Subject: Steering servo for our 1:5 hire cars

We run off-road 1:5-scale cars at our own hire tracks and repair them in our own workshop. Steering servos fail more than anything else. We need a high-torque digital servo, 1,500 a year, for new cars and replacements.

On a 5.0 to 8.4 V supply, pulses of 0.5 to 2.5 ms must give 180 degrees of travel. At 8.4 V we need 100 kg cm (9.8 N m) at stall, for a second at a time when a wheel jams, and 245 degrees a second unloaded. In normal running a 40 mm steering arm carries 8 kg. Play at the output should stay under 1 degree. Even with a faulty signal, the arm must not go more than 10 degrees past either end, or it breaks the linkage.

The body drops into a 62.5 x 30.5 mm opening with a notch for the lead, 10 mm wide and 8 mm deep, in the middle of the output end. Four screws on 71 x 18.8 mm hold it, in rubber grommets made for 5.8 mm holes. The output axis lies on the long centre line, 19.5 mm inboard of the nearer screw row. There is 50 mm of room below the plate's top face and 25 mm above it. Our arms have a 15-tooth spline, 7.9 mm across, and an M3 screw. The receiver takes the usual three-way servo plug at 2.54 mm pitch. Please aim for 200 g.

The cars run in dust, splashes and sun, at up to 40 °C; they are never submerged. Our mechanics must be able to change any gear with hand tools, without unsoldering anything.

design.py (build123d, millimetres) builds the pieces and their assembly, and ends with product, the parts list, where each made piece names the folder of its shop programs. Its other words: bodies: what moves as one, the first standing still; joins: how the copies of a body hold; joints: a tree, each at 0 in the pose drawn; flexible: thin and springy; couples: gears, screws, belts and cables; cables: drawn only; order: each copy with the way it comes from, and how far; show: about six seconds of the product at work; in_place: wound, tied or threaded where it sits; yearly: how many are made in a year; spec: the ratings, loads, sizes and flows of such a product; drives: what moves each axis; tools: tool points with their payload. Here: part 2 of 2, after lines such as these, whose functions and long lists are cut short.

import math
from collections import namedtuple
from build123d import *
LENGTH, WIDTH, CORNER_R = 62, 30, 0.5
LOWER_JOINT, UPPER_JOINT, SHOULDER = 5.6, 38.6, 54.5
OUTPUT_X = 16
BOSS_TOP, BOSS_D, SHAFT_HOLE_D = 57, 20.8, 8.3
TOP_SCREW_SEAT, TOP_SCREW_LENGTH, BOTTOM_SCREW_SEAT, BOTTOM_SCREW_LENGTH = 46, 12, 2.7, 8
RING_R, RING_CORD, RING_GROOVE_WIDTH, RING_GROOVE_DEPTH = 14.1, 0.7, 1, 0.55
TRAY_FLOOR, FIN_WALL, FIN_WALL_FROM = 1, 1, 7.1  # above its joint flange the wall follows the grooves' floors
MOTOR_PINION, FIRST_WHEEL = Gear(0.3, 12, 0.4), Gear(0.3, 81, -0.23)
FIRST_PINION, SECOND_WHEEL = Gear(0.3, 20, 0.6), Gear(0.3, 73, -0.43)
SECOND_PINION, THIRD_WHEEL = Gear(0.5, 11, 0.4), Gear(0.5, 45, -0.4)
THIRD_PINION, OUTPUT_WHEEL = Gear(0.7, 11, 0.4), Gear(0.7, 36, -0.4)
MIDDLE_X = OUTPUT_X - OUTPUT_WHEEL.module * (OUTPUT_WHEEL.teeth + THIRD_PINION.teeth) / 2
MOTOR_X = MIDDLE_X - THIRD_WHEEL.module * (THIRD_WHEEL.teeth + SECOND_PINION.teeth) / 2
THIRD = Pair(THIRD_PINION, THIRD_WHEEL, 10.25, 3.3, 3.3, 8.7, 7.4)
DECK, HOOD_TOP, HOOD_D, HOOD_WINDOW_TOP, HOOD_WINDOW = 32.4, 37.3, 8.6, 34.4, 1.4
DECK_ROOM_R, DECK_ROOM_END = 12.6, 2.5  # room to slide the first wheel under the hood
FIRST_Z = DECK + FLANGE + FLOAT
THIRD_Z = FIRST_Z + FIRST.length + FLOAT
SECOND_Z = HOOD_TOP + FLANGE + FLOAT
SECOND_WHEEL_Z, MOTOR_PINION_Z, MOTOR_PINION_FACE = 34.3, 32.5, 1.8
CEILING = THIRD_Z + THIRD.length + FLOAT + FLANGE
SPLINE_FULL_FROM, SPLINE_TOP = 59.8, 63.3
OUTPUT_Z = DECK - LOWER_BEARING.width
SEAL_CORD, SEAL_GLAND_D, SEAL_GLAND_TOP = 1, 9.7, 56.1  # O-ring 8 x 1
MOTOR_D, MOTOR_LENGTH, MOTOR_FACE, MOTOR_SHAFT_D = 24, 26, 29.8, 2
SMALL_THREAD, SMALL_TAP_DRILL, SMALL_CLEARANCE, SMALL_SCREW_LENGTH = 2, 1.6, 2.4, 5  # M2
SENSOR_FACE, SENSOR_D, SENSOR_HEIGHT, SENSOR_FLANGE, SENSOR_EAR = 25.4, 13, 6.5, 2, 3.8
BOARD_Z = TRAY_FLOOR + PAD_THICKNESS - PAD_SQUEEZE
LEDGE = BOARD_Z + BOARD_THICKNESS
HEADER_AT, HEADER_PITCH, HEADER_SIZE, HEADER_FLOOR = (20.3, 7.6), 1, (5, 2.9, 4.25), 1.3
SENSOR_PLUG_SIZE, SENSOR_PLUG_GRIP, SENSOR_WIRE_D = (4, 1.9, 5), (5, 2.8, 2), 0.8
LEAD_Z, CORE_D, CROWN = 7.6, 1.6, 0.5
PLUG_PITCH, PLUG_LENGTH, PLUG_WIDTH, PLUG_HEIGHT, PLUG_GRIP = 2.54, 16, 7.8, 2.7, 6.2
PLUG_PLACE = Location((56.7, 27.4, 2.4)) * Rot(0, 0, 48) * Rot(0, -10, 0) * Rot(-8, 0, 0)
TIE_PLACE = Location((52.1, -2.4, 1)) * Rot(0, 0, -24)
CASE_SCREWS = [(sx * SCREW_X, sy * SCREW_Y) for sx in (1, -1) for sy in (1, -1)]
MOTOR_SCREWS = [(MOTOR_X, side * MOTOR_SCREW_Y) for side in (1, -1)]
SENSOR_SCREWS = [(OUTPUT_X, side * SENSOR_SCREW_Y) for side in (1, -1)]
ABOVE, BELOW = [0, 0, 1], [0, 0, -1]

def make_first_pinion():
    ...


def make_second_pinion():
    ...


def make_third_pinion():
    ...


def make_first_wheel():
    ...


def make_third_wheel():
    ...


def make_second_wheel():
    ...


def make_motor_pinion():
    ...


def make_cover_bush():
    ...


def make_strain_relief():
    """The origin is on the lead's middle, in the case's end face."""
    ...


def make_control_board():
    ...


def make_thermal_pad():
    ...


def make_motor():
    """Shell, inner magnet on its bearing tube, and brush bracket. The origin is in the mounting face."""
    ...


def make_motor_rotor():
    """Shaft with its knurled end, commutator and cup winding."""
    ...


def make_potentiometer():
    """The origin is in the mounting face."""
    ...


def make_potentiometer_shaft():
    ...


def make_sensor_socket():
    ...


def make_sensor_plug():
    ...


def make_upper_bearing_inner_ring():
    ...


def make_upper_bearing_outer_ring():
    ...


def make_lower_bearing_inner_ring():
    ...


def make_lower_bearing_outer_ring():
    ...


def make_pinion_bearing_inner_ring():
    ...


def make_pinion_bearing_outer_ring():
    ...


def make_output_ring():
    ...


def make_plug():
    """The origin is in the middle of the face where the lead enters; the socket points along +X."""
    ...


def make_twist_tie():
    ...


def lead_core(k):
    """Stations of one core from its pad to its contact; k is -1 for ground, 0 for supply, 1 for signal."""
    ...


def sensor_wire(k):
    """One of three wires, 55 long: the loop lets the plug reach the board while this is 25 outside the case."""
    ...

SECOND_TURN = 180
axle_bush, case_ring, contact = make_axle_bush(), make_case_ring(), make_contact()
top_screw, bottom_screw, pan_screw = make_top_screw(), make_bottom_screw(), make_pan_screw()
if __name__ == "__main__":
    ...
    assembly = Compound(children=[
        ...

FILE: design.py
        Location((OUTPUT_X, 0, CEILING)) * make_upper_bearing_inner_ring(),  # Upper bearing inner ring-1
        Location((OUTPUT_X, 0, CEILING)) * make_upper_bearing_outer_ring(),  # Upper bearing outer ring-1
        Location((OUTPUT_X, 0, OUTPUT_Z)) * make_lower_bearing_inner_ring(),  # Lower bearing inner ring-1
        Location((OUTPUT_X, 0, OUTPUT_Z)) * make_lower_bearing_outer_ring(),  # Lower bearing outer ring-1
        Location((OUTPUT_X, 0, SEAL_GLAND_TOP - SEAL_CORD / 2)) * make_output_ring(),  # Output ring-1
        Location((MIDDLE_X, 0, THIRD_Z + THIRD.length), (0, 180, 0)) * make_third_pinion(),  # Third pinion-1
        Location((MIDDLE_X, 0, THIRD_Z + THIRD.length), (0, 180, 0)) * make_third_wheel(),  # Third wheel-1
        Location((MOTOR_X, 0, SECOND_Z), (0, 0, SECOND_TURN)) * make_second_pinion(),  # Second pinion-1
        Location((MOTOR_X, 0, SECOND_WHEEL_Z), (0, 0, SECOND_TURN)) * make_second_wheel(),  # Second wheel-1
        Location((MIDDLE_X, 0, FIRST_Z)) * make_first_pinion(),  # First pinion-1
        Location((MIDDLE_X, 0, FIRST_Z)) * make_first_wheel(),  # First wheel-1
        Location((MOTOR_X, 0, MOTOR_PINION_Z)) * make_motor_pinion(),  # Motor pinion-1
        Location((MOTOR_X, 0, CEILING)) * make_pinion_bearing_inner_ring(),  # Pinion bearing inner ring-1
        Location((MOTOR_X, 0, CEILING)) * make_pinion_bearing_outer_ring(),  # Pinion bearing outer ring-1
        Location((MIDDLE_X, 0, DECK)) * axle_bush,  # Axle bush-1
        Location((MOTOR_X, 0, HOOD_TOP)) * axle_bush,  # Axle bush-2
        Location((MIDDLE_X, 0, CEILING), (180, 0, 0)) * make_cover_bush(),  # Cover bush-1
        Location((MOTOR_X, 0, MOTOR_FACE)) * make_motor(),  # Motor-1
        Location((MOTOR_X, 0, MOTOR_FACE)) * make_motor_rotor(),  # Motor rotor-1
        Location((OUTPUT_X, 0, SENSOR_FACE)) * make_potentiometer(),  # Potentiometer-1
        Location((OUTPUT_X, 0, SENSOR_FACE)) * make_potentiometer_shaft(),  # Potentiometer shaft-1
        *[Location((x, y, DECK)) * pan_screw for x, y in MOTOR_SCREWS],  # Pan screw
        *[Location((x, y, SENSOR_FACE - SENSOR_FLANGE), (180, 0, 0)) * pan_screw for x, y in SENSOR_SCREWS],  # Pan screw
        Location((*HEADER_AT, LEDGE)) * make_sensor_socket(),  # Sensor socket-1
        Location((*HEADER_AT, LEDGE)) * make_sensor_plug(),  # Sensor plug-1
        Location((0, 0, BOARD_Z)) * make_control_board(),  # Control board-1
        Location((0, 0, TRAY_FLOOR)) * make_thermal_pad(),  # Thermal pad-1
        *[Location((0, 0, z - RING_GROOVE_DEPTH + RING_CORD / 2)) * case_ring for z in (UPPER_JOINT, LOWER_JOINT)],  # Case ring
        *[Location((x, y, TOP_SCREW_SEAT)) * top_screw for x, y in CASE_SCREWS],  # Top screw
        *[Location((x, y, BOTTOM_SCREW_SEAT), (180, 0, 0)) * bottom_screw for x, y in CASE_SCREWS],  # Bottom screw
        Location((LENGTH / 2, 0, LEAD_Z)) * make_strain_relief(),  # Strain relief-1
        PLUG_PLACE * make_plug(),  # Plug-1
        *[PLUG_PLACE * Pos(0, k * PLUG_PITCH, 0) * contact for k in (-1, 0, 1)],  # Contact
        TIE_PLACE * make_twist_tie(),  # Twist tie-1
    ])

ALUMINIUM, GEAR_STEEL, TOUGH_STEEL, BRONZE = "aluminium 6061-T6", "case-hardening steel 16MnCr5", "alloy steel 42CrMo4", "phosphor bronze"
BALL_STEEL = "bearing steel 100Cr6"
MOTOR_NAME = "coreless DC motor 24 x 26, 8.4 V 18 W, 13900 rpm, stall 49 mNm 8.4 A, knurled 2 mm shaft"
SENSOR_NAME = "servo potentiometer 5k, 13 mm, 220 degrees, 3 mm D post"
UPPER_NAME, LOWER_NAME = "deep groove ball bearing 608 8x22x7, open", "deep groove ball bearing 606 6x17x6, open"
PINION_NAME = "deep groove ball bearing 694 4x11x4, open"


def put(copies, way, travel):
    return {"put": copies.split(", "), "from": way, "travel": travel}


def hinge(name, body, x, z):
    return {"name": name, "type": "hinge", "on": "case", "moves": body, "at": [x, 0, z], "axis": ABOVE}


def mesh(follows, drive, small, large, between):
    return {"follows": follows, "drive": drive, "ratio": -large.teeth / small.teeth, "between": between}


product = {
    "name": "High-torque digital servo, 1/5 scale, 100 kg cm",
    "yearly": 1500,
    "pieces": {
        "Middle case": {"folder": "middle_case", "material": ALUMINIUM, "finish": "#c81e28 anodised aluminium"},
        "Gear cover": {"folder": "gear_cover", "material": ALUMINIUM, "finish": "#202024 anodised aluminium"},
        "Bottom cover": {"folder": "bottom_cover", "material": ALUMINIUM, "finish": "#202024 anodised aluminium"},
        "Output gear": {"folder": "output_gear", "material": GEAR_STEEL, "finish": "steel"},
        "Third pinion": {"folder": "third_pinion", "material": GEAR_STEEL, "finish": "steel"},
        "Third wheel": {"folder": "third_wheel", "material": GEAR_STEEL, "finish": "steel"},
        "Second pinion": {"folder": "second_pinion", "material": GEAR_STEEL, "finish": "steel"},
        "Second wheel": {"folder": "second_wheel", "material": GEAR_STEEL, "finish": "steel"},
        "First pinion": {"folder": "first_pinion", "material": GEAR_STEEL, "finish": "steel"},
        "First wheel": {"folder": "first_wheel", "material": TOUGH_STEEL, "finish": "steel"},
        "Motor pinion": {"folder": "motor_pinion", "material": TOUGH_STEEL, "finish": "steel"},
        "Axle bush": {"folder": "axle_bush", "material": BRONZE, "finish": "bronze"},
        "Cover bush": {"folder": "cover_bush", "material": BRONZE, "finish": "bronze"},
        "Sensor sleeve": {"folder": "sensor_sleeve", "material": "TPU", "finish": "black plastic"},
        "Strain relief": {"folder": "strain_relief", "material": "rubber NBR", "finish": "black rubber"},
        "Control board": {"folder": "control_board", "material": "FR4", "finish": "green plastic"},
        "Thermal pad": {"folder": "thermal_pad", "material": "silicone", "finish": "grey rubber"},
        "Motor": {"bought": MOTOR_NAME, "finish": "zinc steel", "material": "steel", "grams": 45,
                  "threads": [{"male": False, "d": SMALL_THREAD, "pitch": 0.4, "from": [0, y, 0], "to": [0, y, -2.7]} for _, y in MOTOR_SCREWS]},
        "Motor rotor": {"bought": MOTOR_NAME, "finish": "copper", "material": "steel", "grams": 5},
        "Potentiometer": {"bought": SENSOR_NAME, "finish": "black plastic", "material": "PBT-GF30", "grams": 2},
        "Potentiometer shaft": {"bought": SENSOR_NAME, "finish": "white plastic", "material": "acetal (POM)", "grams": 0.3},
        "Sensor socket": {"bought": "JST SH header BM03B-SRSS-TB, 3 ways at 1 mm", "finish": "white plastic", "material": "PA6", "grams": 0.06},
        "Sensor plug": {"bought": "JST SH plug SHR-03V-S-B with its contacts", "finish": "white plastic", "material": "PBT-GF30", "grams": 0.06},
        "Upper bearing inner ring": {"bought": UPPER_NAME, "finish": "steel", "material": BALL_STEEL, "grams": 3.2},
        "Upper bearing outer ring": {"bought": UPPER_NAME, "finish": "steel", "material": BALL_STEEL, "grams": 8.8},
        "Lower bearing inner ring": {"bought": LOWER_NAME, "finish": "steel", "material": BALL_STEEL, "grams": 1.5},
        "Lower bearing outer ring": {"bought": LOWER_NAME, "finish": "steel", "material": BALL_STEEL, "grams": 4.4},
        "Pinion bearing inner ring": {"bought": PINION_NAME, "finish": "steel", "material": BALL_STEEL, "grams": 0.5},
        "Pinion bearing outer ring": {"bought": PINION_NAME, "finish": "steel", "material": BALL_STEEL, "grams": 1.2},
        "Stop pin": {"bought": "hardened dowel pin ISO 8734 3 m6 x 10", "finish": "steel", "material": BALL_STEEL, "grams": 0.55},
        "Output ring": {"bought": "ORING 8x1"},
        "Case ring": {"bought": "O-ring 47 x 0.7 NBR", "finish": "black rubber", "material": "rubber NBR", "grams": 0.07},
        "Top screw": {"bought": "ISO4762 M2.5x12", "finish": "blackened steel"},
        "Bottom screw": {"bought": "ISO4762 M2.5x8", "finish": "blackened steel"},
        "Pan screw": {"bought": "ISO7045 M2x5"},
        "Plug": {"bought": "JR servo plug housing, 3 ways at 2.54", "finish": "black plastic", "material": "PA6", "grams": 0.3},
        "Contact": {"bought": "JR crimp socket contact, gold-plated", "finish": "brass", "material": "phosphor bronze", "grams": 0.1},
        "Twist tie": {"bought": "plastic-coated twist tie", "finish": "white plastic", "material": "PVC", "grams": 0.1, "flexible": True},
    },
    # The inner rings are a push fit on the ground journals, so the gear cover lifts off with its bearings and O-ring
    "bodies": {
        "case": ["Middle case-1"],
        "output shaft": ["Output gear-1", "Stop pin-1", "Upper bearing inner ring-1", "Lower bearing inner ring-1", "Sensor sleeve-1", "Potentiometer shaft-1"],
        "third gear": ["Third pinion-1", "Third wheel-1"],
        "second gear": ["Second pinion-1", "Second wheel-1", "Pinion bearing inner ring-1"],
        "first gear": ["First pinion-1", "First wheel-1"],
        "rotor": ["Motor rotor-1", "Motor pinion-1"],
    },
    "joins": [
        ["Axle bush-1", "Middle case-1", "press"], ["Axle bush-2", "Middle case-1", "press"], ["Cover bush-1", "Gear cover-1", "press"],
        ["Lower bearing outer ring-1", "Middle case-1", "press"], ["Upper bearing outer ring-1", "Gear cover-1", "press"],
        ["Pinion bearing outer ring-1", "Gear cover-1", "press"],
        ["Stop pin-1", "Output gear-1", "glue"], ["Sensor sleeve-1", "Output gear-1", "press"],
        # The cropped teeth carry the torque; each wheel is also captive between its pinion's shoulder and the flange of a bush
        ["Third wheel-1", "Third pinion-1", "press"], ["Second wheel-1", "Second pinion-1", "press"], ["First wheel-1", "First pinion-1", "press"],
        ["Motor pinion-1", "Motor rotor-1", "press"], ["Control board-1", "Motor-1", "solder"],
        ["Sensor socket-1", "Control board-1", "solder"], ["Sensor plug-1", "Sensor socket-1", "press"],
        *[[f"Contact-{n}", "Plug-1", "snap"] for n in (1, 2, 3)],
    ],
    "joints": [
        {**hinge("output", "output shaft", OUTPUT_X, BOSS_TOP), "range": [-90, 90]},
        hinge("third", "third gear", MIDDLE_X, THIRD_Z),
        hinge("second", "second gear", MOTOR_X, SECOND_Z),
        hinge("first", "first gear", MIDDLE_X, FIRST_Z),
        hinge("motor", "rotor", MOTOR_X, MOTOR_FACE),
    ],
    "couples": [
        mesh("third", "output", THIRD_PINION, OUTPUT_WHEEL, ["Third pinion-1", "Output gear-1"]),
        mesh("second", "third", SECOND_PINION, THIRD_WHEEL, ["Second pinion-1", "Third wheel-1"]),
        mesh("first", "second", FIRST_PINION, SECOND_WHEEL, ["First pinion-1", "Second wheel-1"]),
        mesh("motor", "first", MOTOR_PINION, FIRST_WHEEL, ["Motor pinion-1", "First wheel-1"]),
    ],
    # Lead, plug, shunt and bridge (0.08 ohm) leave 7.8 A and 45 mN m at stall: x 330 x 0.67 (friction 0.17) = 9.9 N m, a third of it at work.
    # 13900 rpm / 330 = 253 degrees a second, 245 with friction. The hard stops lie 7 degrees past the range.
    "drives": [{"joint": "output", "by": ["Motor-1", "Motor rotor-1"], "rated": 3.3, "peak": 9.8, "speed": 245, "brake": False}],
    # The payload acts on a 40 mm arm, which is fitted by the user; it is stated at the spline
    "tools": [{"on": "Output gear-1", "at": [OUTPUT_X, 0, SPLINE_TOP], "payload_kg": 8}],
    # Rails: VBAT 5.0 to 8.4 V from the receiver, by the red and brown cores to J1; 2.4 A at work, 7.8 A at stall; its fuse is the vehicle's.
    #        +3V3, 10 mA, from regulator U2 for the controller, the current amplifier and the sensor.
    # Motor: bridge Q1 to Q4 behind the shunt R8; its two tags are soldered into the board at M1. There is no brake and no stop button.
    # Protection: U3 gives the shunt's current to PA7, whose comparator chops every pulse at 8 A, reversals too. After a second over 2.5 A
    #        the controller holds that mean, which the plug (3 A) and the winding (8 W) bear for good. R9 and R10 give it VBAT at PA6,
    #        and the thermistor R11, bedded against the motor, stops the bridge at 70 C by PB0.
    # Sensor: the potentiometer, by three wires and a keyed plug in J2 to +3V3, the controller's input PA3 and ground.
    # Command: 0.5 to 2.5 ms pulses, by the orange core and R7 to the controller's input PA4.
    "cables": [
        *[{"d": CORE_D, "finish": f"{colour} plastic", "through": lead_core(k)} for k, colour in ((-1, "#5a3028"), (0, "#d82420"), (1, "#f59a1e"))],
        *[{"d": SENSOR_WIRE_D, "finish": f"{colour} plastic", "through": sensor_wire(k)} for k, colour in ((-1, "red"), (0, "white"), (1, "black"))],
    ],
    # Teeth, journals and rings are greased, the motor's face is laid in thermal paste, and every screw goes in with medium thread-locker.
    # On the bench the lead is threaded through the strain relief and soldered to the board, and the sensor gets its wires and plug.
    # The plug goes into its socket with the board still outside the case; board and strain relief then go in together, and only
    # the motor's two rigid tags are soldered in place, from the open underside.
    "order": [
        put("Middle case-1", ABOVE, 60),
        put("Axle bush-1, Axle bush-2", ABOVE, 20),
        put("Lower bearing outer ring-1, Lower bearing inner ring-1", ABOVE, 20),
        {"group": "motor", "steps": [put("Motor-1, Motor rotor-1", ABOVE, 40), put("Motor pinion-1", ABOVE, 10)]},
        put("@motor", BELOW, 45),
        put("Pan screw-1, Pan screw-2", ABOVE, 25),
        {"group": "first gear", "steps": [put("First wheel-1", ABOVE, 10), put("First pinion-1", ABOVE, 10)]},
        {"put": ["@first gear"], "path": [[DECK_ROOM_END - MIDDLE_X, 0, 0], [0, 0, 25]]},
        {"group": "second gear", "steps": [put("Second wheel-1", ABOVE, 10), put("Second pinion-1", ABOVE, 15)]},
        put("@second gear", ABOVE, 25),
        {"group": "output gear", "steps": [put("Output gear-1", ABOVE, 40), put("Stop pin-1, Sensor sleeve-1", BELOW, 25)]},
        put("@output gear", ABOVE, 30),
        {"group": "third gear", "steps": [put("Third wheel-1", ABOVE, 10), put("Third pinion-1", BELOW, 15)]},
        put("@third gear", ABOVE, 30),
        put("Case ring-1", ABOVE, 30),
        {"group": "gear cover", "steps": [put("Gear cover-1", ABOVE, 30), put("Cover bush-1, Output ring-1", BELOW, 25),
                                          put("Upper bearing outer ring-1, Upper bearing inner ring-1", BELOW, 20),
                                          put("Pinion bearing outer ring-1, Pinion bearing inner ring-1", BELOW, 20)]},
        put("@gear cover", ABOVE, 30),
        put("Top screw-1, Top screw-2, Top screw-3, Top screw-4", ABOVE, 35),
        put("Potentiometer-1, Potentiometer shaft-1", BELOW, 40),
        put("Pan screw-3, Pan screw-4", BELOW, 40),
        {"group": "board", "steps": [put("Control board-1", BELOW, 10), put("Sensor socket-1", ABOVE, 10), put("Sensor plug-1", ABOVE, 10)]},
        put("@board, Strain relief-1", BELOW, 25),
        {"group": "bottom cover", "steps": [put("Bottom cover-1", BELOW, 10), put("Thermal pad-1, Case ring-2", ABOVE, 10)]},
        put("@bottom cover", BELOW, 15),
        put("Bottom screw-1, Bottom screw-2, Bottom screw-3, Bottom screw-4", BELOW, 15),
        put("Plug-1", ABOVE, 15),
        put("Contact-1, Contact-2, Contact-3", list(-Plane(PLUG_PLACE).x_dir), 17),
        {"put": ["Twist tie-1"], "in_place": "tied"},
    ],
    "show": [{"move": {"output": 90}, "seconds": 1.2}, {"move": {"output": -90}, "seconds": 2}, {"move": {"output": 30}, "seconds": 1.2},
             {"move": {"output": -30}, "seconds": 0.8}, {"move": {"output": 0}, "seconds": 0.8}],
    "spec": {
        "grams": 200,
        "volts": 8.4,
        "loads": [{"joint": "output", "newton_metres": 9.8}],
    },
}
